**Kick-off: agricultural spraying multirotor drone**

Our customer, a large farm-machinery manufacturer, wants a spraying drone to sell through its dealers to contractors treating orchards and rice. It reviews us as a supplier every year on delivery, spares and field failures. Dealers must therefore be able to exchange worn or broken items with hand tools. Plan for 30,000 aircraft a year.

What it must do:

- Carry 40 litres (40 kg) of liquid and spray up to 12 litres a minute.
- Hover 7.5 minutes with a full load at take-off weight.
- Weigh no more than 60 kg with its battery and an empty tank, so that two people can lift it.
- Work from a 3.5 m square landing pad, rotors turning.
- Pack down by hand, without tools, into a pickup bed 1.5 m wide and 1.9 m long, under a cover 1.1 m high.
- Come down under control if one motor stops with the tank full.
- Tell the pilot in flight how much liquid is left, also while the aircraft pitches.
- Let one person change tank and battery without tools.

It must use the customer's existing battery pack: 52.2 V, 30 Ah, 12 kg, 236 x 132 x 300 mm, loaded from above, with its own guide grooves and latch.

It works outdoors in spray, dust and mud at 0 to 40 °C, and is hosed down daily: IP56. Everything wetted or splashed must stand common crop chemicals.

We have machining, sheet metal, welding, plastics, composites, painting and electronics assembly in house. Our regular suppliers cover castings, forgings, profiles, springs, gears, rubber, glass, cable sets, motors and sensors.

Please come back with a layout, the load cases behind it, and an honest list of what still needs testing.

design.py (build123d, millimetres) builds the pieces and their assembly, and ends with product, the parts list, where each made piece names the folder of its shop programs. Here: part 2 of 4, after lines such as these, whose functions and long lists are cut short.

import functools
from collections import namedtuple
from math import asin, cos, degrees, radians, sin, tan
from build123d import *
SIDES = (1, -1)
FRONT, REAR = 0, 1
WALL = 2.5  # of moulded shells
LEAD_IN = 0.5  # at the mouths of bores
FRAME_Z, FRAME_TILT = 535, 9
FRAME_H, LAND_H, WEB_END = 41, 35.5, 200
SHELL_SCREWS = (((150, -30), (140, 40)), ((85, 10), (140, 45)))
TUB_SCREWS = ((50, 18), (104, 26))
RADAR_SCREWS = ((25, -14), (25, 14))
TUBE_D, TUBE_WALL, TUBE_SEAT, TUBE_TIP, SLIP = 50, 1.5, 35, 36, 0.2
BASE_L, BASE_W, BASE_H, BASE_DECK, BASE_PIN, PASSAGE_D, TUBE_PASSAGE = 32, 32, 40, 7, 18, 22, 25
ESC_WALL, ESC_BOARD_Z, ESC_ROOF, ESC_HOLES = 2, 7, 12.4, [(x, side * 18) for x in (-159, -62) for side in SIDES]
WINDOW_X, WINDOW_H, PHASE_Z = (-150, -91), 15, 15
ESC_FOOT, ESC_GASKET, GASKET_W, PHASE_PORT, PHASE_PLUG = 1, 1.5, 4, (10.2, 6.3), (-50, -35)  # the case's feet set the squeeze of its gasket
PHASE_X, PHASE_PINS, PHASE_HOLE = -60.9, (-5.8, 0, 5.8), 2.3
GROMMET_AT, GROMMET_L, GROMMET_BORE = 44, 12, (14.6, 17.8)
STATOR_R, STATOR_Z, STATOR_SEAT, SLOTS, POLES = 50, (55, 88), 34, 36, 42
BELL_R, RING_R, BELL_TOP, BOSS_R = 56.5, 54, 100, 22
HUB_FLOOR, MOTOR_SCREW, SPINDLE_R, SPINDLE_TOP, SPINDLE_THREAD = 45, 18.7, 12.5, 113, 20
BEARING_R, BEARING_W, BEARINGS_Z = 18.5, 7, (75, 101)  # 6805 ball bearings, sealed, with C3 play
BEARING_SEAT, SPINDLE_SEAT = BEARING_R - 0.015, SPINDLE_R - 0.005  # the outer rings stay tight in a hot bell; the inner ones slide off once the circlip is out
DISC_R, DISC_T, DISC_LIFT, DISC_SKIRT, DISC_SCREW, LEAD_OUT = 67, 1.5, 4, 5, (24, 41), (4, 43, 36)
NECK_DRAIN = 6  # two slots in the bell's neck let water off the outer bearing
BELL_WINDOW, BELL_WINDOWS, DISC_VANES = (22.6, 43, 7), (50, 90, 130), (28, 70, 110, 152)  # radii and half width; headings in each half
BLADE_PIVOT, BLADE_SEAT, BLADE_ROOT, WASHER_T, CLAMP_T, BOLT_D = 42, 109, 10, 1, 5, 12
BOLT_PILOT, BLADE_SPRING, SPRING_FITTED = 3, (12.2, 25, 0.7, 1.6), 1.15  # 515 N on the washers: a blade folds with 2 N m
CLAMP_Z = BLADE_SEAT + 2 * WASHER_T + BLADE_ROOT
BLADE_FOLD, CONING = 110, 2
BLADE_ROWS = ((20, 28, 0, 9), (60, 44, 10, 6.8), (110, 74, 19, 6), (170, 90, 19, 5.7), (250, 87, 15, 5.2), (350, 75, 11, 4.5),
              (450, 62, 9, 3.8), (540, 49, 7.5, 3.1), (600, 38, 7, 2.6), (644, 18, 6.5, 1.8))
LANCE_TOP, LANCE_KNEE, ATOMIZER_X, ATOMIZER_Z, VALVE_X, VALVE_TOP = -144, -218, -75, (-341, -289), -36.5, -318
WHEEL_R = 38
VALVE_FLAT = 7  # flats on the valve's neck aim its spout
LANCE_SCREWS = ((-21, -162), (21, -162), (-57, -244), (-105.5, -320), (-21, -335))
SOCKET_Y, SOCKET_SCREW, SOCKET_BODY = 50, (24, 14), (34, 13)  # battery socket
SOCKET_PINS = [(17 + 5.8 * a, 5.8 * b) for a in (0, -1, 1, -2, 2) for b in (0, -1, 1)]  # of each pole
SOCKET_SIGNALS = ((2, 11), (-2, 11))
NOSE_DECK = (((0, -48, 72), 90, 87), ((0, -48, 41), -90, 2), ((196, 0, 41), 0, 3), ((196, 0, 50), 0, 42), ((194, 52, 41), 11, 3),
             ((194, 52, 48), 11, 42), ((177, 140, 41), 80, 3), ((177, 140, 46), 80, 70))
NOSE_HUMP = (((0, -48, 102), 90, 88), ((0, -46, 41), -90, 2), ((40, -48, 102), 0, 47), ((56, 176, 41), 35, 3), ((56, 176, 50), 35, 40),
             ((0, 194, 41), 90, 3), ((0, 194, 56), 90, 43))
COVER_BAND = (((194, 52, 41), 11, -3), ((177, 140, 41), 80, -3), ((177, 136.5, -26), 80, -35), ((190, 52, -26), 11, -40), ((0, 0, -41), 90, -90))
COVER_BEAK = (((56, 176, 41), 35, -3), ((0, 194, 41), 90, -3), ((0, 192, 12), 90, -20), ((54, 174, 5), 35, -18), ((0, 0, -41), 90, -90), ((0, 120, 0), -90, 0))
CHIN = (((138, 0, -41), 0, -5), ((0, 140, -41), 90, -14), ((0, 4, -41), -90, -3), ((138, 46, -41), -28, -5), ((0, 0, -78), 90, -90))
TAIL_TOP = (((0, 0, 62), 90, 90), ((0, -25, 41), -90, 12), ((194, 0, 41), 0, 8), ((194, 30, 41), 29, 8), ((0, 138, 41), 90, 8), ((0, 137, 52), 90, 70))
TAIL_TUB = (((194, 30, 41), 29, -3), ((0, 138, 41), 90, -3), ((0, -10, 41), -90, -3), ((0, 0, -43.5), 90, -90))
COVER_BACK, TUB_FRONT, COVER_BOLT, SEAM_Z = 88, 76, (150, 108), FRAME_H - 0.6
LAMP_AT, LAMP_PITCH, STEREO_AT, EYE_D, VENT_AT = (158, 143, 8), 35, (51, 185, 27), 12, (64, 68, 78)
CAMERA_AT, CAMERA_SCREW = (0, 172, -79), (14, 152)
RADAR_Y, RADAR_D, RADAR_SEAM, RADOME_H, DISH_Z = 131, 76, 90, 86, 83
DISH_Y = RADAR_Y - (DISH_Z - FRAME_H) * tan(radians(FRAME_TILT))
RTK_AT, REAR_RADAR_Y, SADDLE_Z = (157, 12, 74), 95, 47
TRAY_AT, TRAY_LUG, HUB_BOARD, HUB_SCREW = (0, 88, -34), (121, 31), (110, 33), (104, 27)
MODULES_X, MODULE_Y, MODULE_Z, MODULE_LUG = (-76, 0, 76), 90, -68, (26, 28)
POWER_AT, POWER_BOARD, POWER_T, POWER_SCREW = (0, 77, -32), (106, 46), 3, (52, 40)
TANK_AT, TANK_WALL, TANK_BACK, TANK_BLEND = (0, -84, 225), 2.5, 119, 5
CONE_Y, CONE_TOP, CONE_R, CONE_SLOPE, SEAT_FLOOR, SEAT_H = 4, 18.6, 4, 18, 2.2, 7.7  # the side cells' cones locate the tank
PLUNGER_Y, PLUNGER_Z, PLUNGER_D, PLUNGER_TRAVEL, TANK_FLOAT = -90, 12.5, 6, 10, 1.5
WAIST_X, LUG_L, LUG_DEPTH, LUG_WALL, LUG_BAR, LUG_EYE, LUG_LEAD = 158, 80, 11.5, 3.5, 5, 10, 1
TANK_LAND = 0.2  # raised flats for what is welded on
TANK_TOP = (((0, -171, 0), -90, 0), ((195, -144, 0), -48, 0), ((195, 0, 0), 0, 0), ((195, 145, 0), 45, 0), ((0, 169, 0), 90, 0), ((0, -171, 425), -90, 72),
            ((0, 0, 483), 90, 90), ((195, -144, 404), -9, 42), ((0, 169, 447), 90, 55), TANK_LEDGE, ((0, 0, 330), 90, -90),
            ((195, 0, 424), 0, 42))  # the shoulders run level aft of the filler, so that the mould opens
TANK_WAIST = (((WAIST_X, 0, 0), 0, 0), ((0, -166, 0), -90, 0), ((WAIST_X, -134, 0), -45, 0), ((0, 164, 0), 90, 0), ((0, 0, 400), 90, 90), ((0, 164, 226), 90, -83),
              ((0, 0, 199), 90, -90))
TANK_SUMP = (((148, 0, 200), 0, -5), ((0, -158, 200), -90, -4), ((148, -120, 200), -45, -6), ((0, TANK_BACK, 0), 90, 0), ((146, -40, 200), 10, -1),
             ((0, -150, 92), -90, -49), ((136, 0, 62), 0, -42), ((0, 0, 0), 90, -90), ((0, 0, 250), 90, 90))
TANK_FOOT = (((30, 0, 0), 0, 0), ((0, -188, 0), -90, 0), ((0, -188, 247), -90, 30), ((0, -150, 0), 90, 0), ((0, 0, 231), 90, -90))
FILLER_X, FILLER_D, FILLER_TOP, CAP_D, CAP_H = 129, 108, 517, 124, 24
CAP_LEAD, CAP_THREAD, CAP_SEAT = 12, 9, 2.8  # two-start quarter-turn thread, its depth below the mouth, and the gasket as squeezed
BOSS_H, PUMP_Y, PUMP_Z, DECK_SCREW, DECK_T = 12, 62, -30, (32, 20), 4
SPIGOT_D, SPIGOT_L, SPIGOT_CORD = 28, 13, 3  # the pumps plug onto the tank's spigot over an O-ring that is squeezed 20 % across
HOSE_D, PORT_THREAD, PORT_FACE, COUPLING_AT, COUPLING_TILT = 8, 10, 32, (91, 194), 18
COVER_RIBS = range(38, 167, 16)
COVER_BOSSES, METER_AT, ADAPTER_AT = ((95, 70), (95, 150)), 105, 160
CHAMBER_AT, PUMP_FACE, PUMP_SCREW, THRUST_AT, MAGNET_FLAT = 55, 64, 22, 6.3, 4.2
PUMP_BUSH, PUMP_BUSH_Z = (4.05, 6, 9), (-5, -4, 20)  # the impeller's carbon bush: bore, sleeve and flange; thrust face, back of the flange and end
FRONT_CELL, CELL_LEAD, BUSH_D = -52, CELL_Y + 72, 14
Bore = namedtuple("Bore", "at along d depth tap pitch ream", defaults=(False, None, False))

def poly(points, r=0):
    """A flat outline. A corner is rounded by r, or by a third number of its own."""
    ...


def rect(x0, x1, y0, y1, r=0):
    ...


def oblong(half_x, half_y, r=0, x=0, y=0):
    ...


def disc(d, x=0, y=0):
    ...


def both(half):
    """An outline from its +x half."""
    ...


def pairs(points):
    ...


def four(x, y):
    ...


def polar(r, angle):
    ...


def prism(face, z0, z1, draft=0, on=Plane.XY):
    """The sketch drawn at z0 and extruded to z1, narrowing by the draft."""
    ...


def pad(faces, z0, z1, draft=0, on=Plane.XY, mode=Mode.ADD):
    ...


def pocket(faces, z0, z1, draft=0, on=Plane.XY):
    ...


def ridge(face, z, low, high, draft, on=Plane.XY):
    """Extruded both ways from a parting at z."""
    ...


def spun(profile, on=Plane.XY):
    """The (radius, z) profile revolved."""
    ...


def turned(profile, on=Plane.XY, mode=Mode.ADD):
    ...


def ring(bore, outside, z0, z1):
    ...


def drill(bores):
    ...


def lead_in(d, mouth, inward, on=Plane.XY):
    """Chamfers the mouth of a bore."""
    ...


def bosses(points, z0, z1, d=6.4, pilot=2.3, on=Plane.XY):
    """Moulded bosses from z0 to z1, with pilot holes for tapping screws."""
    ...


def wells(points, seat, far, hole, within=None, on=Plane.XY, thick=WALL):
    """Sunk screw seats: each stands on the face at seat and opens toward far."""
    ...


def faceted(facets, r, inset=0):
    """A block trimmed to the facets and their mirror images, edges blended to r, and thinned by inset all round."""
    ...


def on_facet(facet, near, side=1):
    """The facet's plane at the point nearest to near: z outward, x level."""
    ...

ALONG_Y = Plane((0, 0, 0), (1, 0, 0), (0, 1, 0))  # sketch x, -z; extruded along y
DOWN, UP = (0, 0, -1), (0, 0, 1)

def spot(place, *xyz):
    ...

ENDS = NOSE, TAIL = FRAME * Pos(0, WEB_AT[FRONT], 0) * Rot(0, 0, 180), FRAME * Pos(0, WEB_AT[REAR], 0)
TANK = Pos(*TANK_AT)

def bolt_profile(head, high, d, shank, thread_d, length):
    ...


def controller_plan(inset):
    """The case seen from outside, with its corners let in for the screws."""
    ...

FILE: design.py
def make_speed_controller_board():
    with BuildPart() as board:
        pad(controller_plan(ESC_WALL + 0.7), 0, 1.6)
        pocket([disc(2.4, *p) for p in ESC_HOLES] + [disc(PHASE_HOLE, PHASE_X, y) for y in PHASE_PINS], 0, 1.6)
    return board.part


def make_arm_grommet(end):
    """It seals the tube's inner end and grips the harness. It is slit, and closes round the harness once the plugs have passed."""
    r, bore = TUBE_D / 2 - TUBE_WALL + 0.6, GROMMET_BORE[end] / 2
    with BuildPart() as grommet:
        half = [(bore + 1.5, GROMMET_L / 2), (bore + 4, GROMMET_L / 2), (bore + 4.5, 2), (r - 4, 2), (r - 3.5, GROMMET_L / 2), (r - 0.6, GROMMET_L / 2)]
        turned([(bore, 0), *half, (r, 0), *((a, -z) for a, z in reversed(half))])
        pocket(rect(-r - 1, 0, -0.5, 0.5), -GROMMET_L, GROMMET_L)  # the tube squeezes this shut
    return grommet.part


def make_arm_lens():
    with BuildPart() as lens:
        pad(oblong(12.5, 19, 7), 0, 15, 4)
        fillet(lens.edges().group_by(Axis.Z)[-1], 3)
        pocket(oblong(10.5, 17, 5), 0, 13, 4)
    return lens.part


# ---- Motors and rotors ----

def hub_profile(stock=0):
    """The hub as turned; with stock, as cast."""
    lean, seat_top = 0.6 * stock, BEARINGS_Z[0] - 2
    bore = [(9.3, SPINDLE_TOP), (8.8, 76), (9.3, BASE_H)] if stock else [(9.5, SPINDLE_TOP), (9.5, BASE_H)]
    return [(HUB_R, BASE_H), (HUB_R - 0.4, STATOR_Z[0] + stock), (STATOR_SEAT + stock + lean, STATOR_Z[0] + stock), (STATOR_SEAT + stock, seat_top - 0.6),
            (STATOR_SEAT - 0.6 + stock, seat_top), (31.6, seat_top), (31, HUB_FLOOR, 1), (15.2, HUB_FLOOR, 1.5), (14.2, BEARINGS_Z[0] + stock),
            (SPINDLE_SEAT + stock + 2 * lean, BEARINGS_Z[0] + stock), (SPINDLE_SEAT + stock, SPINDLE_TOP - 0.6), (SPINDLE_SEAT - 0.6 + stock, SPINDLE_TOP), *bore]


HUB_R, CIRCLIP_D, CIRCLIP_Z = 36.4, 23.9, BEARINGS_Z[1] + BEARING_W
HUB_BORES = [Bore((*p, BASE_H), UP, 4.5, HUB_FLOOR - BASE_H + 1) for p in four(MOTOR_SCREW, MOTOR_SCREW)]
HUB_BORES += [Bore((*polar(HUB_R, a), HUB_FLOOR + 4.5), (*polar(-1, a), 0), 8, 7) for a in range(0, 360, 90)]  # air for the stator's bore, and drains
SPINDLE_THREAD_L = 16


def make_motor_hub():
    """It carries the stator, and the bell on a fixed hollow spindle through which antenna or lance hang."""
    with BuildPart() as hub:
        turned(hub_profile())
        turned(ring(CIRCLIP_D, 30, CIRCLIP_Z, CIRCLIP_Z + 1.3), mode=Mode.SUBTRACT)  # DIN 471 groove for a 25 shaft
        pocket(disc(SPINDLE_THREAD), SPINDLE_TOP, SPINDLE_TOP - SPINDLE_THREAD_L)  # M20 x 1
        drill(HUB_BORES)
    return hub.part


BELL_RIM, BELL_SPIGOT, BELL_NECK, BOLT_RELIEF = 93, 89, CLAMP_Z - 1, 2
BOLT_SEAT, BELL_UNDER = BLADE_SEAT - BOLT_PILOT, 92.6


def bell_casting():
    low, high = BEARINGS_Z[0], BEARINGS_Z[1]
    with BuildPart() as bell:
        turned([(18.1, low), (BOSS_R - 0.3, low), (BOSS_R + 0.2, 96, 1.5), (50.6, 96, 1), (51, BELL_SPIGOT), (RING_R + 0.3, BELL_SPIGOT), (RING_R + 0.5, BELL_RIM - 0.4),
                (BELL_R, BELL_RIM - 0.4), (BELL_R - 0.2, BELL_TOP), (BOSS_R + 0.2, BELL_TOP), (BOSS_R - 0.1, BELL_NECK), (18.2, BELL_NECK), (17.8, high + 0.4),
                (17, high + 0.4), (16.6, BELL_RIM - 0.4), (17, low + BEARING_W - 0.4), (17.9, low + BEARING_W - 0.4)])
        pad([disc(22, side * BLADE_PIVOT) for side in SIDES], BLADE_SEAT, BELL_TOP - 1, -1.5)
        pad([disc(15, side * BLADE_PIVOT) for side in SIDES], BELL_UNDER, 97, -3)
        pocket([disc(6.2, side * BLADE_PIVOT) for side in SIDES], BLADE_SEAT, BELL_UNDER, 2)
        pocket([disc(8.4, side * BLADE_PIVOT) for side in SIDES], BLADE_SEAT, BOLT_SEAT - BOLT_RELIEF, 1)  # relief for the bolt's run-out
        pocket([disc(BOLT_D - 0.8, side * BLADE_PIVOT) for side in SIDES], BLADE_SEAT, BOLT_SEAT + 0.4, 3)
        pocket(oblong(NECK_DRAIN / 2, BOSS_R + 2), CIRCLIP_Z, BELL_NECK + 1, -2)
        # Cooling windows. With the rain disc off, a key reaches the motor's screws through them, and the motor comes off whole.
        inner, outer, half = BELL_WINDOW
        pocket([rect(inner, outer, -half, half, half - 0.5).rotate(Axis.Z, a + b) for a in BELL_WINDOWS for b in (0, 180)], BELL_TOP, 94, -2)
    return bell.part


BELL_BORES = [Bore((side * BLADE_PIVOT, 0, BOLT_SEAT), DOWN, 8, 15, True) for side in SIDES] + [Bore((*p, BELL_TOP), DOWN, 2, 5, True) for p in four(*DISC_SCREW)]
PILOT_BORES = [Bore((side * BLADE_PIVOT, 0, BLADE_SEAT), DOWN, BOLT_D, BOLT_PILOT) for side in SIDES]


def make_motor_bell():
    with BuildPart() as bell:
        add(bell_casting())
        turned(ring(2 * RING_R - 0.06, 120, 80, BELL_RIM), mode=Mode.SUBTRACT)
        pocket(disc(2 * BEARING_SEAT), BEARINGS_Z[0] + BEARING_W, 70)  # seats for 6805 bearings
        pocket(disc(2 * BEARING_SEAT), BEARINGS_Z[1], 120)
        for mouth, inward in ((BEARINGS_Z[0], 1), (BELL_NECK, -1)):
            lead_in(2 * BEARING_R, mouth, inward)
        drill(BELL_BORES + PILOT_BORES)
    return bell.part


SPACER = (2 * SPINDLE_R + 0.2, 28.5, BEARINGS_Z[1] - BEARINGS_Z[0] - BEARING_W)


def make_bearing_spacer():
    """Between the inner rings, so that both bearings share the thrust."""
    with BuildPart() as spacer:
        turned(ring(*SPACER[:2], 0, SPACER[2]))
    return spacer.part


def make_rain_disc():
    """It stands off the bell on vanes, which draw air through the stator and throw it out under the rim."""
    with BuildPart() as cover:
        turned([(BOSS_R + 0.6, 0), (57.5, 0), (DISC_R - 1.9, -2.5), (DISC_R - 1.7, -DISC_SKIRT), (DISC_R, -DISC_SKIRT), (DISC_R - 0.2, -1.4), (57.7, DISC_T), (BOSS_R + 0.6, DISC_T)])
        pad([rect(26, BELL_R - 1, -0.8, 0.8).rotate(Axis.Z, a + b) for a in DISC_VANES for b in (0, 180)], 0, -DISC_LIFT, 1)
        pad([disc(5.6, *p) for p in four(*DISC_SCREW)], 0, -DISC_LIFT, 1)
        pocket([disc(23.5, side * BLADE_PIVOT) for side in SIDES], 0, DISC_T)
        pocket([disc(2.3, *p) for p in four(*DISC_SCREW)], DISC_T, -DISC_LIFT, -0.6)
    return cover.part


CLAMP_STOCK = 0.5
CLAMP_BORES = [Bore((side * BLADE_PIVOT, 0, CLAMP_T), DOWN, BOLT_D, CLAMP_T + 1, ream=True) for side in SIDES]
SPRING_SEATS = [Bore((side * BLADE_PIVOT, 0, CLAMP_T + CLAMP_STOCK), DOWN, BLADE_SPRING[1] + 1, CLAMP_STOCK) for side in SIDES]


def blade_clamp_forging():
    with BuildPart() as clamp:
        pad(poly([(0, -29, 30), (BLADE_PIVOT + 16, -13, 14), (BLADE_PIVOT + 16, 13, 14), (0, 29, 30), (-BLADE_PIVOT - 16, 13, 14), (-BLADE_PIVOT - 16, -13, 14)]), 0, CLAMP_T + CLAMP_STOCK, 5)
        turned([(0, 1), (24, 1), (23, CLAMP_T + 5, 1.5), (0, CLAMP_T + 5)])
        pocket(disc(34), 0, CLAMP_T + 6, -5)
    return clamp.part


def make_blade_clamp():
    with BuildPart() as clamp:
        add(blade_clamp_forging())
        drill(CLAMP_BORES + SPRING_SEATS)
    return clamp.part


BOLT_HEAD = CLAMP_Z + CLAMP_T + SPRING_FITTED
BOLT_SHANK = BOLT_HEAD - BOLT_SEAT  # its shoulder is tightened onto the floor of the bell's pilot bore; only the disc spring presses the washers
BOLT_L = BOLT_SHANK + 13.5
BLADE_BOLT = bolt_profile(18, 4.5, BOLT_D, BOLT_SHANK, 8, BOLT_L)
WASHER = (BOLT_D + 0.2, 26)


def make_blade_washer():
    with BuildPart() as washer:
        turned(ring(*WASHER, 0, WASHER_T))
    return washer.part


def blade_point(row, spin, share, face):
    """A point of a section: share of the chord from the leading edge; face 1 on the back, -1 beneath, 0 on the camber line."""
    x, chord, angle, thick = row
    inside = min(max(share, 0), 1)
    half = 0.45 + (thick / 2 - 0.45) * 2.6 * inside ** 0.5 * (1 - inside)
    ahead, rise = chord * (0.5 - share), 0.16 * (chord - BLADE_ROWS[0][1]) * share * (1 - share) + face * half
    c, s = polar(1, angle)
    return Vector(x, spin * (ahead * c - 0.1 * abs(chord - BLADE_ROWS[0][1])), ahead * s + rise + (x - BLADE_ROWS[0][0]) * tan(radians(CONING)))


def blade_section(row, spin):
    shares = (0, 0.08, 0.25, 0.5, 0.75, 1)
    back, belly = ([blade_point(row, spin, share, face) for share in shares] for face in SIDES)
    return Face(Wire([Edge.make_spline(back, parameters=list(shares)), Edge.make_line(back[-1], belly[-1]),
                      Edge.make_spline(belly, parameters=list(shares)), Edge.make_line(belly[0], back[0])]))


def blade_coring(spin):
    """Pockets in the underside of the root, either side of a rib, and two slots along the neck."""
    round_the_boss = poly([(-12.5, -12.5, 12.4), (27.5, -12.5, 1), (27.5, 12.5, 1), (-12.5, 12.5, 12.4)]) - disc(18.5) - oblong(40, 1.3)
    slots = [oblong(16, 1.25, 1, 46.5, y * spin) for y in (0.5, 8)]
    return [prism(face, 1.2, -8, -1) for face in (*round_the_boss.faces(), *slots)]


def make_blade(spin):
    with BuildPart() as blade:
        loft([blade_section(row, spin) for row in BLADE_ROWS])
        add(ridge(poly([(-16, -16, 13), (30, -16, 3), (30, 16, 3), (-16, 16, 13)]), 0, -BLADE_ROOT / 2, BLADE_ROOT / 2, 1))
        add(ridge(disc(BOLT_D + 0.15), 0, -6, 6, -0.55), mode=Mode.SUBTRACT)
        add(blade_coring(spin), mode=Mode.SUBTRACT)
    return blade.part


# ---- Lances ----

LANCE_SLIT = 0.25  # each half stands off the middle, so that the screws squeeze shaft, motor and valve
LANCE_GROOVE = (LANCE_TOP - 2.8, LANCE_TOP - 6.2)
LANCE_SHAFT = [(7.5, 14 - SPINDLE_TOP), (9.5, 14 - SPINDLE_TOP), (10, 13.5 - SPINDLE_TOP), (10, 2 - SPINDLE_TOP), (9.2, 2 - SPINDLE_TOP), (9.2, -SPINDLE_TOP), (14, -SPINDLE_TOP),
               (14, LANCE_GROOVE[0]), (11, LANCE_GROOVE[0]), (11, LANCE_GROOVE[1]), (14, LANCE_GROOVE[1]), (14, -178.5), (13.5, -179), (7.5, -179)]


def make_lance_shaft():
    """It screws into the lower spindle (M20 x 1); a rib of the shells lies in its groove."""
    with BuildPart() as shaft:
        turned(LANCE_SHAFT)
    return shaft.part


ATOMIZER, VALVE = Plane((ATOMIZER_X, 0, 0)), Plane((VALVE_X, 0, 0))


def lance_strut(inset=0):
    w = 15 - inset
    line = [(-w, -194), (w, -194), (w, LANCE_KNEE - 0.45 * w, 40 - inset), (ATOMIZER_X + 8 + 0.66 * w, -277 - 0.75 * w), (ATOMIZER_X + 8 - 0.66 * w, -277 + 0.75 * w),
            (-w, LANCE_KNEE + 0.45 * w, 10 + inset)]
    return ridge(poly(line), 0, -w + 1, w - 1, 8, Plane.XZ)


def make_lance_shell(hand):
    """Half of the sleeve, cranked strut and atomizer housing. The screws go through hand 1 into hand -1."""
    low, high = ATOMIZER_Z
    with BuildPart() as shell:
        turned([(0, LANCE_TOP + 0.5), (16.5, LANCE_TOP), (18, LANCE_TOP - 10), (18, -194), (16, -208), (0, -209)])
        add(lance_strut())
        turned([(0, high + 25), (20, high + 23), (27.5, high + 12), (27.5, low - 2.5), (0, low - 3.2)], ATOMIZER)
        turned([(0, low + 12.2), (12.5, low + 11.8), (12.5, low + 0.2), (0, low - 0.2)], VALVE)
        pad([disc(9.5, *p) for p in LANCE_SCREWS], 0, -hand * (4 if hand > 0 else 10), 1, Plane.XZ)
        turned([(0, LANCE_TOP + 2), (14, LANCE_TOP + 2), (14, LANCE_TOP - 3), (11.2, LANCE_TOP - 3.1), (11.2, LANCE_TOP - 5.9), (14, LANCE_TOP - 6), (14, -198),
                (11, -205), (0, -206)], mode=Mode.SUBTRACT)
        add(lance_strut(WALL), mode=Mode.SUBTRACT)
        turned([(0, high + 22.5), (18.8, high + 20.6), (25, high + 11), (25, high + 2.6), (22, high + 2.5), (22, high + 0.1), (25, high), (25, low), (21, low - 0.1),
                (21, low - 5), (0, low - 5)], ATOMIZER, Mode.SUBTRACT)
        pocket(disc(18) & oblong(10, VALVE_FLAT), low - 2, low + 14, 0, VALVE)
        pocket(disc(12), -290, -252, 0, Plane((VALVE_X + 3, 0, 0)))  # the hose comes out here
        pocket(oblong(200, 500), -hand * LANCE_SLIT, hand * 40, 0, Plane.XZ)
        pocket([disc(3.3 if hand > 0 else 2.4, *p) for p in LANCE_SCREWS], 0, -hand * (4 if hand > 0 else 10), 0.55, Plane.XZ)
    return shell.part


def make_atomizer_disc():
    """Liquid lands inside two rows of teeth that break it up."""
    with BuildPart() as wheel:
        turned([(0, 0), (WHEEL_R, 0), (WHEEL_R - 0.1, 2), (6.2, 2), (6, 6), (0, 6)])
        for r, count in ((WHEEL_R - 10, 18), (WHEEL_R - 3, 30)):
            pad([oblong(1.6, 0.8, 0, r).rotate(Axis.Z, 360 * k / count) for k in range(count)], 2, 4.8)
        pocket(disc(6.1) & rect(-4, 2.55, -4, 4), 0, 6, -0.55)
    return wheel.part


# ---- Nose and tail ----

BELOW_RIM, ABOVE_RIM = ((0, 0, 20), 90, -90), ((0, 0, 60), 90, 90)


def nose_hump(inset):
    return faceted((*NOSE_HUMP, ((0, 0, 25), 90, -90)), 6, inset)


def dish_plan(wider):
    return poly(both([(45 + wider, DISH_Y - 49 - wider, 44.9 + wider), (45 + wider, 230)]))


def radar_dish(inset):
    """The radar stands in a dish that drains forward."""
    return prism(dish_plan(0.8 * inset), DISH_Z - inset, 110, -14)


@functools.cache
def nose_skin(inset=0):
    return faceted((*NOSE_DECK, BELOW_RIM), 6, inset) + (nose_hump(inset) - radar_dish(inset))


VENTS = [on_facet(NOSE_HUMP[2], VENT_AT, side) for side in SIDES]


def make_nose_shell():
    with BuildPart() as shell:
        add(nose_skin())
        add((nose_hump(-1.2) & (prism(dish_plan(11.5), 30, 110, 1) - prism(dish_plan(1), 30, 110, -1))) - radar_dish(0))  # a bead runs round the dish and down the beak
        for vent in VENTS:
            pad(oblong(48, 17, 7), -0.5, 1.5, 50, vent)
        add(nose_skin(WALL), mode=Mode.SUBTRACT)
        pocket(oblong(250, 250), FRAME_H, 0)
        wells(pairs(SHELL_SCREWS[FRONT]), FRAME_H, 90, 4.5, nose_skin(WALL / 2))
        pocket(disc(RADAR_D + 5, 0, DISH_Y), DISH_Z - WALL, DISH_Z + 1, -1)
        pocket([oblong(5, 30, 3, vent.origin.X, vent.origin.Y) for vent in VENTS], 60, 110, -1)
    return shell.part


def make_vent_grille():
    with BuildPart() as grille:
        pad(oblong(35, 11, 3), 0, 1.6)
        pocket([oblong(1.2, 8, 0, 6 * k) for k in range(-5, 6)], 0, 1.6)
    return grille.part


def make_vent_membrane():
    with BuildPart() as membrane:
        pad(oblong(35, 12, 4, 0, -2), 0, -0.4)
    return membrane.part


@functools.cache
def cover_skin(inset=0):
    return faceted((*COVER_BAND, ABOVE_RIM, ((0, 70, 41), -90, -3)), 6, inset) + faceted((*COVER_BEAK, ((0, 0, 55), 90, 90)), 6, inset)


LAMPS = [on_facet(COVER_BAND[1], LAMP_AT, side) for side in SIDES]
EYES = [ALONG_Y.shift_origin((side * STEREO_AT[0], 0, STEREO_AT[2])).offset(STEREO_AT[1]) for side in SIDES]  # both look straight ahead
BROW, BIB = on_facet(COVER_BEAK[1], (0, 194, STEREO_AT[2])), on_facet(COVER_BEAK[2], (0, 183, -14))
COVER_BORES = [Bore(spot(lamp.location, 0, y, 0), -lamp.z_dir, d, 4) for lamp in LAMPS for y, d in ((-20, 3.4), (0, 12), (20, 3.4))]
COVER_BORES += [Bore(spot(BROW.location, x, 0, 0), -BROW.z_dir, 3.4, 4) for x in (-28, 28)]


def eye_holes():
    return [prism(disc(EYE_D + 0.4), -20, 60, -0.6, eye) for eye in EYES]


def front_cover_moulding():
    with BuildPart() as cover:
        add(cover_skin())
        add(cover_skin(WALL), mode=Mode.SUBTRACT)
        pocket(oblong(250, 250), SEAM_Z, 70)
        add(eye_holes(), mode=Mode.SUBTRACT)
        pocket(rect(-250, 250, 0, COVER_BACK), -FRAME_H - 1, FRAME_H + 1, -1)
        pocket(rect(-132, 132, 0, 134, 8), -FRAME_H - 1, -FRAME_H + WALL + 1)
        pocket([disc(3.4, *p) for p in pairs([CAMERA_SCREW])] + [disc(12, 0, CAMERA_SCREW[1])], -FRAME_H, -FRAME_H + WALL)
        pad([disc(7.5, *p) for p in pairs([COVER_BOLT])], -FRAME_H + 1, -FRAME_H + 11, 1)
        pocket([disc(2.3, *p) for p in pairs([COVER_BOLT])], -FRAME_H, -FRAME_H + 9, 0.6)
    return cover.part


def make_front_cover():
    with BuildPart() as cover:
        add(front_cover_moulding())
        drill(COVER_BORES)
    return cover.part


def make_glare_shield():
    """The dark panel above the pilot camera."""
    with BuildPart() as shield:
        pad(oblong(22, 24, 4), 0, 3, 5)
        pocket(oblong(19, 21, 2), 1.8, 4, -5)
    return shield.part


@functools.cache
def chin_skin(inset=0):
    return faceted((*CHIN, ((0, 0, -20), 90, 90)), 6, inset)


MODULE_BOSSES = [(x + side * MODULE_LUG[0], MODULE_Y + side * MODULE_LUG[1]) for x in MODULES_X for side in SIDES]
TRAY_POSTS = [(x, TRAY_AT[1] + y) for x, y in four(*TRAY_LUG)]
CHIN_FLOOR, CHIN_DRAIN, CHIN_OUTLET, OUTLET_D = CHIN[-1][0][2], (20, 28), (40, 37), 16


def make_chin():
    with BuildPart() as chin:
        add(chin_skin())
        pad([oblong(12, 10, 4, x - 3 * side, y) for side, (x, y) in zip(SIDES, pairs([COVER_BOLT]))], -FRAME_H, -FRAME_H - WALL)
        add(chin_skin(WALL), mode=Mode.SUBTRACT)
        pocket(oblong(250, 250), -FRAME_H, 0)
        wells(pairs(TUB_SCREWS), -FRAME_H, -90, 4.5, chin_skin(WALL / 2))
        bosses(MODULE_BOSSES, CHIN_FLOOR + 1, MODULE_Z)
        pad([disc(7, *p) for p in TRAY_POSTS], TRAY_AT[2], CHIN_FLOOR + 1, -1)
        pocket([disc(4.6, *p) for p in TRAY_POSTS], CHIN_FLOOR, TRAY_AT[2] - 11, 1)
        pocket([disc(2.3, *p) for p in TRAY_POSTS], TRAY_AT[2], TRAY_AT[2] - 9, 0.6)
        pocket([disc(3.4, *p) for p in pairs([COVER_BOLT])], -FRAME_H, -FRAME_H - WALL)
        pocket([disc(12, *CHIN_DRAIN), disc(OUTLET_D, *CHIN_OUTLET)], CHIN_FLOOR, CHIN_FLOOR + WALL)  # drain, and way out for the tank's cable
    return chin.part


TRAY_SEAT = 10

def make_board_tray():
    x, y = HUB_BOARD[0] + 1, HUB_BOARD[1] + 1
    with BuildPart() as tray:
        pad(oblong(x + 2.5, y + 2.5, 5), 0, 14, 1)
        pad([oblong(11, 9, 8, a - 2 * a / abs(a), b) for a, b in four(*TRAY_LUG)], 0, WALL)
        pad([oblong(0.9, y + 5, 0, 20 * k) for k in range(-4, 5)], 0, 11, 1)
        pocket(oblong(x, y, 3), 2, 15, -1)
        bosses(four(*HUB_SCREW) + [(0, side * HUB_SCREW[1]) for side in SIDES], 0.5, TRAY_SEAT)
        pocket([disc(3.4, *p) for p in four(*TRAY_LUG)], 0, WALL)
        pocket([oblong(6, 2, 1.5, *p) for a in (38, 92) for p in four(a, y - 2.5)], 0, 2, -1)  # drains
    return tray.part


HUB_HOLES = four(*HUB_SCREW) + [(0, side * HUB_SCREW[1]) for side in SIDES]
POWER_HOLES = four(*POWER_SCREW) + pairs([(100, 0)])


def make_distribution_board():
    with BuildPart() as board:
        pad(oblong(*HUB_BOARD, 3), 0, 1.6)
        pocket([disc(3.2, *p) for p in HUB_HOLES], 0, 1.6)
    return board.part


def make_power_board():
    with BuildPart() as board:
        pad(oblong(*POWER_BOARD, 3), 0, POWER_T)
        pocket([disc(3.2, *p) for p in POWER_HOLES], 0, POWER_T)
        pocket([disc(d, x, y + SOCKET_Y - POWER_AT[1]) for d, pins in ((2.8, pairs(SOCKET_PINS)), (1, SOCKET_SIGNALS)) for x, y in pins], 0, POWER_T)
    return board.part


RADAR = NOSE * Pos(0, RADAR_Y, FRAME_H) * Rot(FRAME_TILT, 0, 0)
RADAR_FOOT = Plane(RADAR.inverse() * NOSE * Pos(0, 0, FRAME_H))
DISH = NOSE * Pos(0, DISH_Y - 0.3, DISH_Z)
RADAR_BORES = [Bore(spot(RADAR_FOOT.location, *p, 0), RADAR_FOOT.z_dir, 4.5, 5) for p in pairs(RADAR_SCREWS)]


def radar_base_casting():
    """An upright pedestal on a ribbed foot that reaches back to the front frame."""
    r = RADAR_D / 2
    layer = lambda height: prism(oblong(300, 300), 0, height, 0, RADAR_FOOT)
    with BuildPart() as base:
        add(spun([(0, -15), (r + 1.6, -15), (r, RADAR_SEAM), (r - 2.1, RADAR_SEAM), (r - 2.3, RADAR_SEAM + 6), (0, RADAR_SEAM + 6)]) & layer(200))
        add(prism(rect(-34, 34, -152, 0, 6), -10, 45, 1.5) & layer(3.5))
        for side in SIDES:
            add(prism(oblong(2.4, 55, 0, side * 14, -88), -5, 55, 1) & layer(20))
        turned([(0, -15), (r - 1.2, -15), (r - 3.4, RADAR_SEAM - 4), (r - 5, RADAR_SEAM - 2), (r - 5.3, RADAR_SEAM + 3), (0, RADAR_SEAM + 3)], mode=Mode.SUBTRACT)
        pocket([disc(22), disc(3.6, 22), disc(3.6, -22)], RADAR_SEAM + 6, RADAR_SEAM + 2, -3)
    return base.part


def make_radar_base():
    with BuildPart() as base:
        add(radar_base_casting())
        drill(RADAR_BORES)
    return base.part


def make_radome():
    r = RADAR_D / 2
    with BuildPart() as radome:
        turned([(r - 2, 0), (r, 0), (r - 1.2, RADOME_H, 5), (0, RADOME_H), (0, RADOME_H - 2), (r - 3.2, RADOME_H - 2, 3)])
    return radome.part


@functools.cache
def tail_skin(inset=0):
    saddle = prism(poly(both([(50 + 0.4 * inset, inset - SADDLE_Z), (80 + 0.4 * inset, inset - SADDLE_Z - 30)])), -60, 160, 0, ALONG_Y)
    mast = faceted((((22, 0, 0), 0, 28), ((0, 22, 0), 90, 28), ((0, -22, 0), -90, 18), ((0, 0, 0), 90, 90), ((0, 0, -19), 90, -90)), 3, inset)
    return faceted((*TAIL_TOP, BELOW_RIM), 5, inset) - saddle + [mast.moved(Pos(side * RTK_AT[0], *RTK_AT[1:])) for side in SIDES]


def make_tail_shell():
    with BuildPart() as shell:
        add(tail_skin())
        add(tail_skin(WALL), mode=Mode.SUBTRACT)
        pocket(oblong(250, 250), FRAME_H, 0)
        wells(pairs(SHELL_SCREWS[REAR]), FRAME_H, 70, 4.5, tail_skin(WALL / 2))
        pocket(rect(-37, 37, 4, SOCKET_Y + 16, 3), 44, 48)
        pocket([disc(10.4, side * RTK_AT[0], RTK_AT[1]) for side in SIDES], RTK_AT[2], RTK_AT[2] - WALL)
    return shell.part


BOOT, BOOT_GRIP = (-45, 45, -4 - SOCKET_Y, 24), 0.4


def boot_hole():
    return oblong(SOCKET_BODY[0] - BOOT_GRIP, SOCKET_BODY[1] - BOOT_GRIP, 3 - BOOT_GRIP)


def make_socket_boot():
    """Self-adhesive rubber, stretched over the battery socket: it shuts the saddle's opening."""
    with BuildPart() as boot:
        pad(rect(*BOOT, 6), 0, 1.5)
        pocket(boot_hole(), 0, 1.5)
    return boot.part


@functools.cache
def tub_skin(inset=0):
    return faceted((*TAIL_TUB, ABOVE_RIM), 8, inset)


def make_tail_tub():
    with BuildPart() as tub:
        add(tub_skin())
        add(tub_skin(WALL), mode=Mode.SUBTRACT)
        pad(poly(both([(112, 4, 5), (112, TUB_FRONT, 5), (250, TUB_FRONT), (250, 200)])), -FRAME_H - 3, SEAM_Z, 1, mode=Mode.INTERSECT)
        bosses([(x, POWER_AT[1] + y) for x, y in POWER_HOLES], -FRAME_H - 0.5, POWER_AT[2])
        pad([rect(x - 0.9, x + 0.9, 30, 128) for x in (-76, -15, 15, 76)], -FRAME_H - 0.5, -FRAME_H + 3.5, 1)
        pocket([disc(4.5, *p) for p in pairs(TUB_SCREWS)] + [disc(3.4, side * 32, REAR_RADAR_Y) for side in SIDES], -FRAME_H, -FRAME_H - WALL)
    return tub.part


# ---- Tank and pumps ----

@functools.cache
def tank_skin():
    """Drawn oversize and offset back, which rounds every hollow edge."""
    b = TANK_BLEND
    channel = prism(poly(both([(26 - 0.4 * b, -466 - b, 3), (66 - 0.4 * b, -506 - b)])), -200, 200, 0, ALONG_Y)
    neck = prism(disc(FILLER_D + 2 * b, FILLER_X), 420, FILLER_TOP + b)
    body = faceted(TANK_TOP, 12, -b) - channel + faceted(TANK_WAIST, 12, -b) + faceted(TANK_SUMP, 16, -b) + faceted(TANK_FOOT, 5, -b) + neck
    return body.solid().offset_3d([], -b)


def thread_starts(section, z, span):
    """Two helical ribs of that (radius, z) section, each over span degrees, with their middles at z on the y axis."""
    rise, r = CAP_LEAD * span / 360, FILLER_D / 2
    rib = Solid.sweep(poly(section).moved(Plane.XZ.location), Wire([Edge.make_helix(CAP_LEAD, rise, r)]), is_frenet=True)
    return [rib.moved(Pos(0, 0, z - rise / 2) * Rot(0, 0, side * 90 - span / 2)) for side in SIDES]


def neck_thread():
    r = FILLER_D / 2
    starts = thread_starts([(r - 0.5, -1.7), (r + 2, -0.7), (r + 2, 0.7), (r - 0.5, 1.7)], FILLER_TOP - CAP_THREAD, 90)
    return [rib.moved(Pos(FILLER_X, 0)) for rib in starts]


def tank_lands():
    seats = [(place, r) for name, r in (("Tank boss", 9.3), ("Tank seat", 7.5), ("Tank spigot", 21.3)) for place in PLACES[name]]
    return [spun([(0, -1), (r + 1.4, -1), (r + 1.4, -0.1), (r, TANK_LAND), (0, TANK_LAND)], Plane(TANK.inverse() * seat)) for seat, r in seats]


TANK_OUTLET = Bore((0, PUMP_Y, 0), UP, SPIGOT_D - 6, TANK_WALL + 1)


def make_tank():
    with BuildPart() as tank:
        add(tank_skin())
        offset(amount=-TANK_WALL, openings=tank.faces().sort_by(Axis.Z)[-1])
        add(neck_thread() + tank_lands())
        drill([TANK_OUTLET])
    return tank.part


def make_tank_boss():
    """Welded to the tank's wall, so that no screw goes through it."""
    with BuildPart() as boss:
        turned([(0, TANK_LAND), (9, TANK_LAND), (8.97, 2), (4.6, 2, 1), (4.4, BOSS_H), (1.15, BOSS_H), (1.05, 2), (0, 2)])
    return boss.part


def make_tank_seat():
    """A cup, welded under the tank's ledge. It is 0.8 longer to each side than its cone, for the tank's shrinkage and swelling."""
    slope = tan(radians(CONE_SLOPE))
    with BuildPart() as seat:
        turned([(0, TANK_LAND), (7.3, TANK_LAND), (10.45, SEAT_H - 1.6), (10.5, SEAT_H), (0, SEAT_H)])
        for z, draft in ((SEAT_FLOOR, CONE_SLOPE), (SEAT_H - 2, 52)):
            r = CONE_R + 0.15 + (z - SEAT_FLOOR) * slope - 0.2 * (z > SEAT_FLOOR)
            pocket(oblong(r + 0.8, r, r - 0.05), z, SEAT_H + 1, -draft)
    return seat.part


def make_tank_lug():
    """Hot-plate welded into the corner under the tank's ledge, to both walls. Its origin is on the waist, in line with the plunger; y up, z outward."""
    floor, top, face = -PLUNGER_D / 2 - TANK_FLOAT, CONE_TOP + SEAT_FLOOR - PLUNGER_Z, LUG_DEPTH - LUG_LEAD
    r, bottom, roof, relief = LUG_EYE / 2, floor - LUG_BAR, top - TANK_WALL, TANK_BLEND + 0.5
    inner, outer = r + LUG_WALL, LUG_L / 2 - LUG_WALL
    outline = rect(-LUG_L / 2, LUG_L / 2, bottom, top, 2)
    with BuildPart() as lug:
        pad(outline, face, 0, 0.55)
        pad(outline, face, LUG_DEPTH, 45)
        pocket(poly([(-r, floor, r - 0.5), (r, floor, r - 0.5), (r, roof, 2), (-r, roof, 2)]), LUG_DEPTH, 0, -0.55)  # eye
        pocket([rect(*sorted((side * inner, side * outer)), bottom + LUG_WALL, roof, 1.5) for side in SIDES], LUG_DEPTH - LUG_WALL, 0, -1)
        pocket([oblong(1.5, LUG_WALL + 1, 0, *p) for p in pairs([(inner + 3.5, bottom), (outer - 3.5, bottom)])], 1.5, 0, -5)  # drains
        pocket(poly([(top - relief, 0), (roof - 1, relief), (top, relief), (top, 0)]), -LUG_L, LUG_L, 0, Plane.YZ)  # clears the tank's blend
    return lug.part


def make_tank_spigot():
    """Welded round the sump's outlet."""
    r = SPIGOT_D / 2
    with BuildPart() as spigot:
        turned([(r - 3, TANK_LAND), (21, TANK_LAND), (20.97, 2.2), (r + 0.02, 2.2), (r - 0.08, SPIGOT_L - 1.5), (r - 0.8, SPIGOT_L), (r - 2.85, SPIGOT_L)])
    return spigot.part


GASKET = (FILLER_D - 12, FILLER_D, 4)  # closed-cell foam
CAP_LUG = 50  # degrees
VENT_D = 8  # seat of the duckbill valve that lets air in


def cap_windows(depth):
    """Slots in the crown through which the thread lugs are moulded"""
    r = FILLER_D / 2
    slot = Solid.revolve(poly([(r + 0.1, 4), (r + 0.1 + 0.01 * (depth + 4), -depth), (r + 2.9 - 0.01 * (depth + 4), -depth), (r + 2.9, 4)]).moved(Plane.XZ.location), CAP_LUG, Axis.Z)
    return [slot.rotate(Axis.Z, side * 90 - CAP_LUG / 2) for side in SIDES]


def make_tank_cap():
    """Its origin is the underside of the crown."""
    r = FILLER_D / 2
    with BuildPart() as cap:
        turned([(0, 0), (r + 2.4, 0), (r + 2.6, 3 - CAP_H), (r + 5.4, 3 - CAP_H), (r + 5, 3, 1.5), (0, 3)])
        turned([(GASKET[0] / 2 + r, z) for r, z in ((-1, 1), (-0.8, -4.5), (1, -4.5), (1.1, 1))])  # the gasket is stretched over this
        pad([oblong(2, 2, 1, CAP_D / 2 - 2).rotate(Axis.Z, 30 * k) for k in range(12)], 3 - CAP_H, 1, 1)
        turned([(36, 2), (39.4, 2), (39, 6), (36.4, 6)])
        pad([oblong(7.5, 1.5, 0, 45.5).rotate(Axis.Z, 60 * k) for k in range(6)], 2, 8, 2)
        pocket(disc(VENT_D), 0, 3)
        add(cap_windows(CAP_SEAT + CAP_THREAD + 2.5), mode=Mode.SUBTRACT)
        add(thread_starts([(r + 0.35, -1.38), (r + 0.35, -4), (r + 3.35, -4), (r + 3.35, -0.18)], -CAP_SEAT - CAP_THREAD, CAP_LUG - 2))
    return cap.part


def make_cap_gasket():
    with BuildPart() as gasket:
        turned(ring(*GASKET[:2], 0, GASKET[2]))
    return gasket.part


TANK_REAR = Plane((0, TANK_BACK, 0), (-1, 0, 0), (0, 1, 0))  # x across, y up, z aft
COVER_DEPTH, COVER_WING = 42, 78


def tank_cover_skin(inset=0):
    return prism(rect(-125 + inset, 125 - inset, 16 + inset, 188 - inset, 14 - inset), COVER_DEPTH - inset, -COVER_WING - abs(inset), -7)


def make_tank_cover():
    """It shields flow meter and adapter, and is open below for the hoses."""
    with BuildPart() as cover:
        add(tank_cover_skin())
        add([tank_cover_skin(-1) & prism(oblong(150, 2, 0, 0, y), -COVER_WING, COVER_DEPTH - 6, 0.55) for y in COVER_RIBS])
        add(tank_cover_skin(WALL), mode=Mode.SUBTRACT)
        pocket(rect(-111, 111, -20, 240), COVER_DEPTH - WALL - 4, -90, -12)
        wells(pairs(COVER_BOSSES), BOSS_H, COVER_DEPTH - 0.5, 3.4)
    return cover.part


PUMP_SIDES = [Plane((0, 0, 0), (0, 1, 0), (side, 0, 0)) for side in SIDES]
SUMP_RIM, STRAINER_SEAT, DECK_Z = -PUMP_Z - 2.4, -PUMP_Z - SPIGOT_L - 1.3, -PUMP_Z - BOSS_H
PORTS = [ALONG_Y.shift_origin((side * (CHAMBER_AT - 2), 0, 0)) for side in SIDES]


def pump_chamber(plane):
    return spun([(0, 0), (7.5, 0), (8, 48), (20.8, 48), (21, PUMP_FACE), (0, PUMP_FACE)], plane)


def sump_room():
    r, gland = SPIGOT_D / 2, SPIGOT_D / 2 + 0.8 * SPIGOT_CORD
    return spun([(0, -10), (r - 2, -10), (r - 1.7, STRAINER_SEAT), (r + 0.08, STRAINER_SEAT), (r + 0.16, SUMP_RIM - 4), (gland - 0.02, SUMP_RIM - 4), (gland + 0.02, SUMP_RIM - LEAD_IN),
                 (gland + LEAD_IN, SUMP_RIM), (0, SUMP_RIM)])


def spindle_post(plane):
    """On a web across the inlet. It holds the spindle's front end and takes the impeller's thrust."""
    tip = PUMP_FACE - THRUST_AT
    post = spun([(0, 10), (3.9, 10), (3.4, tip), (0, tip)], plane) + prism(oblong(1.2, 9), 10, 47, 0.6, plane)
    return post - spun([(0, 10), (1.1, 10), (1.55, tip - 3.5), (2.02, tip - 3.5), (2.06, tip), (0, tip)], plane)


def pump_housing_moulding():
    # Sump tee and both pump chambers in one moulding
    with BuildPart() as housing:
        turned([(0, -13.4), (15, -12.8), (15.3, 11), (17.2, 13), (17.2, 19.5), (19.4, 21), (19.4, SUMP_RIM), (0, SUMP_RIM)])
        for plane in PUMP_SIDES:
            turned([(0, 0), (10.5, 0), (11, 44.6), (24, 45), (24, PUMP_FACE - 1), (0, PUMP_FACE - 1)], plane)
            add(prism(poly([(27, -27, 5), (27, 27, 5), (0, 27.5), (-27, 27, 5), (-27, -27, 5), (0, -27.5)]), PUMP_FACE - 6, PUMP_FACE, 0, plane)
                & ridge(oblong(10, 40, 0, plane.z_dir.X * (PUMP_FACE + 5.2)), 0, -30, 30, 0.6, ALONG_Y))
        for port in PORTS:
            turned([(0, 15), (8.2, 15), (8, PORT_FACE), (0, PORT_FACE)], port)
        add(ridge(oblong(46.5, DECK_T / 2 + 0.15, 0, 0, DECK_T / 2 - DECK_Z), 0, -DECK_SCREW[1] - 7, DECK_SCREW[1] + 7, 0.55, ALONG_Y))  # the deck spans from chamber to chamber
        pad(rect(-46, 46, 1 - DECK_Z, -9), -1.2, 1.2, 0, ALONG_Y)
        for plane in PUMP_SIDES:
            add(pump_chamber(plane), mode=Mode.SUBTRACT)
            add(spindle_post(plane))
        for port in PORTS:
            pocket(disc(PORT_THREAD - 1.6), PORT_FACE, 15, 0.6, port)
        add(sump_room(), mode=Mode.SUBTRACT)
    return housing.part


PUMP_BORES = [Bore(spot(plane.location, *p, PUMP_FACE), -plane.z_dir, 2.3, 6) for plane in PUMP_SIDES for p in four(PUMP_SCREW, PUMP_SCREW)]
PUMP_BORES += [Bore((*p, DECK_Z), DOWN, 3.4, DECK_T + 1) for p in four(*DECK_SCREW)]
PUMP_BORES += [Bore(spot(port.location, 0, 0, PORT_FACE), -port.z_dir, PORT_THREAD, 13.5, True, 1) for port in PORTS]


def make_pump_housing():
    with BuildPart() as housing:
        add(pump_housing_moulding())
        drill(PUMP_BORES)
    return housing.part


def make_pump_can():
    """The wall between the wet and the dry magnets; its origin is on the housing's face."""
    with BuildPart() as can:
        pad(oblong(27, 27, 5), 0, 3.5, 1)
        turned([(0, 0), (13.6, 0), (13.3, 28), (0, 28)])
        turned([(0, -1), (12.2, -1), (11.9, 26), (4.2, 26), (4, 20.5), (0, 20.5)], mode=Mode.SUBTRACT)
        pocket(disc(3.96), 20.5, 26.5)
        turned(ring(43.6, 49, 0, 1.5), mode=Mode.SUBTRACT)  # groove for a 44 x 2 O-ring
        pocket([disc(3.4, *p) for p in four(PUMP_SCREW, PUMP_SCREW)], 0, 3.5, -1)
    return can.part


def pump_bush_profile(bore=PUMP_BUSH[0]):
    (_, sleeve, flange), (face, back, end) = PUMP_BUSH, PUMP_BUSH_Z
    return [(bore / 2, face), (flange / 2, face), (flange / 2, back), (sleeve / 2, back), (sleeve / 2, end), (bore / 2, end)]


def make_impeller(staked=True):
    """It is moulded round a carbon bush. Its magnet sits on a flat, and the hub's lip is heat-staked over it."""
    lip = [(5.4, 19), (5.4, 19.7), (3.6, 19.7), (3.5, 20)] if staked else [(4.9, 20)]
    with BuildPart() as impeller:
        turned([(0, -5), (19.5, -5), (19.4, -2.5), (5.6, -2.5), (5.5, 5), (5.05, 5), (4.92, 19), *lip, (0, 20)])
        pocket(rect(MAGNET_FLAT, 7, -5, 5), 5, 21, -0.55)
        pad([rect(7, 19, -0.9, 0.9).rotate(Axis.Z, 60 * k) for k in range(6)], -5, -15.2, 1)
        turned(pump_bush_profile(0), mode=Mode.SUBTRACT)
    return impeller.part


# ---- Bought parts ----

SCREW_HEADS = {"ISO4762": {3: (5.5, 3), 4: (7, 4)}, "ISO7380": {3: (5.7, 1.65), 4: (7.6, 2.2), 6: (10.5, 3.3)}, "ISO7045": {2: (4, 1.6)}, "TAPPING": {2.9: (5.5, 2.4)}}


@functools.cache
def make_screw(name):
    kind, size = name.split()
    d, length = (float(v) for v in size.lstrip("M").split("x"))
    across, high = SCREW_HEADS[kind][d]
    crown = 0.1 * d if kind == "ISO4762" else 0.7 * high
    with BuildPart() as screw:
        turned([(0, high), (across / 2 - crown, high), (across / 2, high - crown), (across / 2, 0), (d / 2, 0), (d / 2, -length), (0, -length)])
        with BuildSketch(Plane.XY.offset(high)):
            RegularPolygon(0.35 * d, 6, major_radius=False)
        extrude(amount=-0.55 * high, mode=Mode.SUBTRACT)
    return screw.part


def make_nut(d, flats, high, collar=0):
    with BuildPart() as nut:
        with BuildSketch():
            RegularPolygon(flats / 2, 6, major_radius=False)
        extrude(amount=high)
        if collar:
            pad(disc(flats - 0.5), high, high + collar, 15)
        pocket(disc(d), 0, high + collar)
    return nut.part


def make_ring(bore, outside, high):
    with BuildPart() as part:
        turned(ring(bore, outside, 0, high))
    return part.part


def make_clip(groove, outside, thick, gap):
    with BuildPart() as clip:
        turned(ring(groove, outside, 0, thick))
        pocket(rect(0, outside, -gap / 2, gap / 2), 0, thick)
    return clip.part


def make_rivet():
    with BuildPart() as rivet:
        turned([(0, 1.3), (2.5, 1.2), (4, 0.3), (4, 0), (2.05, 0), (2.05, -10), (0, -10)])
    return rivet.part


def make_bush():
    r = BUSH_D / 2
    with BuildPart() as bush:
        turned([(r - 0.8, 1.2, 0.8), (r + 1.2, 1.2, 0.5), (r + 1.2, 0), (r - 0.02, 0), (r - 0.02, -7.1), (r + 0.35, -7.1), (r - 0.3, -8.5), (r - 0.8, -8.5)])
    return bush.part


def make_cord_grip():
    r = OUTLET_D / 2
    with BuildPart() as grip:
        turned([(3, -2), (r + 2, -2, 0.8), (r + 2, 0), (r, 0), (r, WALL), (r + 1, WALL), (r - 1, WALL + 2), (3, WALL + 2)])
    return grip.part


def make_o_ring(bore, cord):
    with BuildPart() as seal:
        Torus((bore + cord) / 2, cord / 2)
    return seal.part


NUT_L = 12


def hose_nut(plane):
    """A union nut that squeezes the hose onto the barb inside it."""
    turned([(0, 0), (5, 0), (5, NUT_L - 1), (HOSE_D / 2 + 0.5, NUT_L), (0, NUT_L)], plane)
    pad(poly([polar(6.9, a) for a in range(0, 360, 60)]), 2, NUT_L - 2, 0, plane)


def make_hose_fitting():
    with BuildPart() as fitting:
        pad(disc(PORT_THREAD), -8, 0)
        pad(poly([polar(8, a) for a in range(0, 360, 60)]), 0, 3)
        hose_nut(Plane.XY.offset(3))
        pocket(disc(6), -8, 3 + NUT_L)
    return fitting.part


def make_hose_coupling():
    """Thumbing its catch parts the arm's hose from the tank; both halves shut."""
    z = METER_PORT[2]
    with BuildPart() as coupling:
        pad(oblong(6, COUPLING_LUGS[0][1] + 5, 3), 0, 2.5)
        pad(disc(15, 0, z), -COUPLING_L, COUPLING_L, 0, Plane.YZ)
        pad(oblong(3, 5, 1, 4), z, z + 10)
        for plane in PUMP_SIDES:
            hose_nut(plane.shift_origin((0, 0, z)).offset(COUPLING_L))
        pocket(disc(6, 0, z), -30, 30, 0, Plane.YZ)
        pocket([disc(3.4, *p) for p in COUPLING_LUGS], 0, 2.5)
    return coupling.part


@functools.cache
def make_stator_core():
    tooth = [(37, -1.8), (48, -1.8), (48.8, -3.4), (STATOR_R - 0.1, -3.4)]
    tooth += [(x, -y) for x, y in reversed(tooth)]
    with BuildPart() as core:
        pad(poly([tuple(Vector(*p).rotate(Axis.Z, 360 * k / SLOTS))[:2] for k in range(SLOTS) for p in tooth]), *STATOR_Z)
        pocket(disc(2 * STATOR_SEAT + 0.05), *STATOR_Z)
    return core.part


def make_stator_winding():
    coil = [(37.4, -3), (47.4, -3.9), (47.4, 3.9), (37.4, 3)]
    with BuildPart() as winding:
        pad([poly(coil).rotate(Axis.Z, 360 * k / SLOTS) for k in range(SLOTS)], STATOR_Z[0] - 3, STATOR_Z[1] + 3)
        turned(ring(78, 90, STATOR_Z[0] - 4, STATOR_Z[0] - 3))
        pad(disc(12, *LEAD_OUT[:2]), STATOR_Z[0] - 3.5, LEAD_OUT[2])  # potted sleeve over the three leads
        add(make_stator_core(), mode=Mode.SUBTRACT)
    return winding.part


def make_magnet_ring():
    with BuildPart() as rotor:
        turned(ring(2 * RING_R, 2 * BELL_R, STATOR_Z[0] - 2, BELL_RIM))
        pad([rect(STATOR_R + 0.5, RING_R + 0.2, -3, 3).rotate(Axis.Z, 360 * k / POLES) for k in range(POLES)], *STATOR_Z)
    return rotor.part


def make_thermal_pad():
    with BuildPart() as sheet:
        pad(rect(-100, -70, -19, 19), 0, -2)
    return sheet.part


def make_phase_socket():
    with BuildPart() as socket:
        pad(rect(PHASE_PLUG[0] - 13, PHASE_PLUG[0], -9.5, 9.5, 1), ESC_BOARD_Z + 1.6, PHASE_Z + 5)
        pad([disc(PHASE_HOLE - 0.2, PHASE_X, y) for y in PHASE_PINS], ESC_BOARD_Z + 1.6, ESC_BOARD_Z - 1)
        pocket([disc(4, y, PHASE_Z) for y in PHASE_PINS], PHASE_PLUG[0], PHASE_PLUG[0] - 10, 0, Plane.YZ)
    return socket.part


def make_phase_plug():
    """Its rubber rib is squeezed in the case's port, and its bead catches behind the wall."""
    (face, back), (wide, high) = PHASE_PLUG, PHASE_PORT
    with BuildPart() as plug:
        pad(oblong(wide - 0.5, high - 0.5, 2.5, 0, PHASE_Z), face + 0.4, face + 6, 0, Plane.YZ)
        pad(oblong(wide + 0.8, high + 0.8, 3.8, 0, PHASE_Z), face + 1.4, face + 2.6, 0, Plane.YZ)
        pad(oblong(wide - 0.5, high - 2, 3, 0, PHASE_Z), face + 6, back, 0, Plane.YZ)
        pad(oblong(wide + 0.9, high - 1, 1, 0, PHASE_Z), face, face + 0.6, 0, Plane.YZ)
        pad([disc(4, y, PHASE_Z) for y in PHASE_PINS], face, face - 9, 0, Plane.YZ)
    return plug.part


COLLAR_L = 26


def make_antenna():
    top = -SPINDLE_TOP
    with BuildPart() as antenna:
        turned([(0, top + 12), (8, top + 12), (8, top + 10), (6.5, top + 10), (6.5, top - COLLAR_L), (13, top - COLLAR_L), (7.5, -154, 20), (5, -252, 3), (0, -252)])
    return antenna.part


def make_antenna_collar():
    """Captive on the antenna's stem, it alone turns into the spindle, so the plugged coax isn't twisted"""
    top = -SPINDLE_TOP
    with BuildPart() as collar:
        turned([(6.55, top + 10), (SPINDLE_THREAD / 2, top + 10), (SPINDLE_THREAD / 2, top), (14, top), (14, top - COLLAR_L), (6.55, top - COLLAR_L)])
        pocket([oblong(2, 10, 0, side * 14) for side in SIDES], top - COLLAR_L, top - COLLAR_L + 7)
    return collar.part


def make_atomizer_motor():
    with BuildPart() as case:
        pad(disc(50), *ATOMIZER_Z)
        pocket(disc(10.1), ATOMIZER_Z[0], ATOMIZER_Z[1] - 8)
    return case.part


DISC_Z = ATOMIZER_Z[0] - 17


def make_atomizer_rotor():
    with BuildPart() as rotor:
        turned([(0, ATOMIZER_Z[1] - 8.1), (5, ATOMIZER_Z[1] - 8.1), (5, DISC_Z + 6), (3, DISC_Z + 6), (3, DISC_Z - 9), (0, DISC_Z - 9)])
        pocket(rect(2.5, 4, -4, 4), DISC_Z + 6, DISC_Z - 9)  # the flat drives the disc
    return rotor.part


def make_valve():
    low = ATOMIZER_Z[0]
    with BuildPart() as valve:
        hose_nut(Plane.XY.offset(VALVE_TOP))
        turned([(0, VALVE_TOP), (10.5, VALVE_TOP), (10.5, low + 12.1), (9, low + 12.1), (9, low - 0.1), (10.5, low - 0.1), (10.5, low - 10), (0, low - 10)])
        pad(rect(-24, 0, -4, 4, 2), low - 4, low - 11)
        pocket([oblong(10, 2, 0, 0, side * (VALVE_FLAT + 2)) for side in SIDES], low - 0.1, low + 12.1)
        pocket(disc(5), VALVE_TOP + NUT_L, low - 9)
        pocket(rect(-22, 0, -2.5, 2.5), low - 5, low - 9)
        pocket(disc(5, -19.4), low - 8, low - 11)
    return valve.part


PUMP_MOTOR_END = 79


def make_pump_motor():
    with BuildPart() as case:
        pad(oblong(27, 27, 5), 3.5, 7)
        pad(disc(52), 3.5, PUMP_MOTOR_END - 9)
        pad(poly(both([(11, -28), (28, -11), (28, 11), (11, 28)]), 3), PUMP_MOTOR_END - 9, PUMP_MOTOR_END, 4)  # end cap
        turned([(0, 0), (21, 0), (21, 35), (3.05, 35), (3.05, 70), (0, 70)], mode=Mode.SUBTRACT)
        pocket([disc(3.4, *p) for p in four(PUMP_SCREW, PUMP_SCREW)], 3.5, 7)
    return case.part


def make_pump_rotor():
    with BuildPart() as rotor:
        turned([(14.3, 5), (20, 5), (20, 33), (3, 33), (3, 69.9), (0, 69.9), (0, 29.5), (14.3, 29.5)])
    return rotor.part


def make_impeller_magnet():
    with BuildPart() as magnet:
        pad(disc(22), 0, 14)
        pocket(disc(10.1) & rect(-6, MAGNET_FLAT, -6, 6), 0, 14)
    return magnet.part


def make_impeller_bush():
    """It runs on the ceramic spindle, and its flange on the thrust washer."""
    with BuildPart() as bush:
        turned(pump_bush_profile())
    return bush.part


def make_vent_valve():
    with BuildPart() as valve:
        turned([(2.5, 4.5), (6, 4.5), (6, 3), (VENT_D / 2 + 0.15, 3), (VENT_D / 2 + 0.15, 0), (VENT_D / 2 + 0.7, 0), (3.4, -2), (1, -12), (0.3, -12), (2.5, -2)])
    return valve.part


def make_spindle_plug():
    with BuildPart() as plug:
        turned([(0, 3), (11.5, 3), (12, 0), (SPINDLE_THREAD / 2, 0), (SPINDLE_THREAD / 2, -10), (7, -10), (7, -1), (0, -1)])
        pocket(oblong(8, 1), 3, 1)
    return plug.part


def make_strainer():
    """It lies on a step in the pumps' inlet, under the tank's spigot."""
    with BuildPart() as strainer:
        turned([(0, -6), (11.2, -6), (12, 0), (13.9, 0), (13.9, 1.2), (11.2, 1.2), (10.6, -5.4), (0, -5.4)])
        pocket([oblong(0.9, 7, 0, 3 * k) for k in range(-2, 3)], -6, -5)
    return strainer.part


def make_case(half_x, half_y, high, lugs):
    """A sealed module on its screw lugs."""
    with BuildPart() as case:
        pad(oblong(half_x, half_y, 4), 0, high - 1, 2)
        pad(oblong(0.6 * half_x, 0.6 * half_y, 2), high - 1, high)
        pad([oblong(5.5, 5.5, 3, *p) for p in lugs], 0, 2.5)
        pocket([disc(3.4, *p) for p in lugs], 0, 2.5)
    return case.part


def make_module():
    return make_case(35, 24, 22, [(side * MODULE_LUG[0], side * MODULE_LUG[1]) for side in SIDES])


METER_PORT, METER_LUGS, ADAPTER_LUGS = (42, 31, 8), ((-25, -24), (25, -24)), ((-20, 23), (20, 23))
COUPLING_L, COUPLING_LUGS = 8, ((0, 11), (0, -11))
LEVEL_AT, LEVEL_LUG = 42, (16, 0)


def make_flow_meter():
    x, y, z = METER_PORT
    with BuildPart() as meter:
        add(make_case(68, 20, 24, METER_LUGS))
        for a, b in four(x, y - NUT_L):
            hose_nut(Plane((a, b, z), (1, 0, 0), (0, b, 0)))
        pocket([disc(6, side * x, -z) for side in SIDES], -y, y, 0, ALONG_Y)
    return meter.part
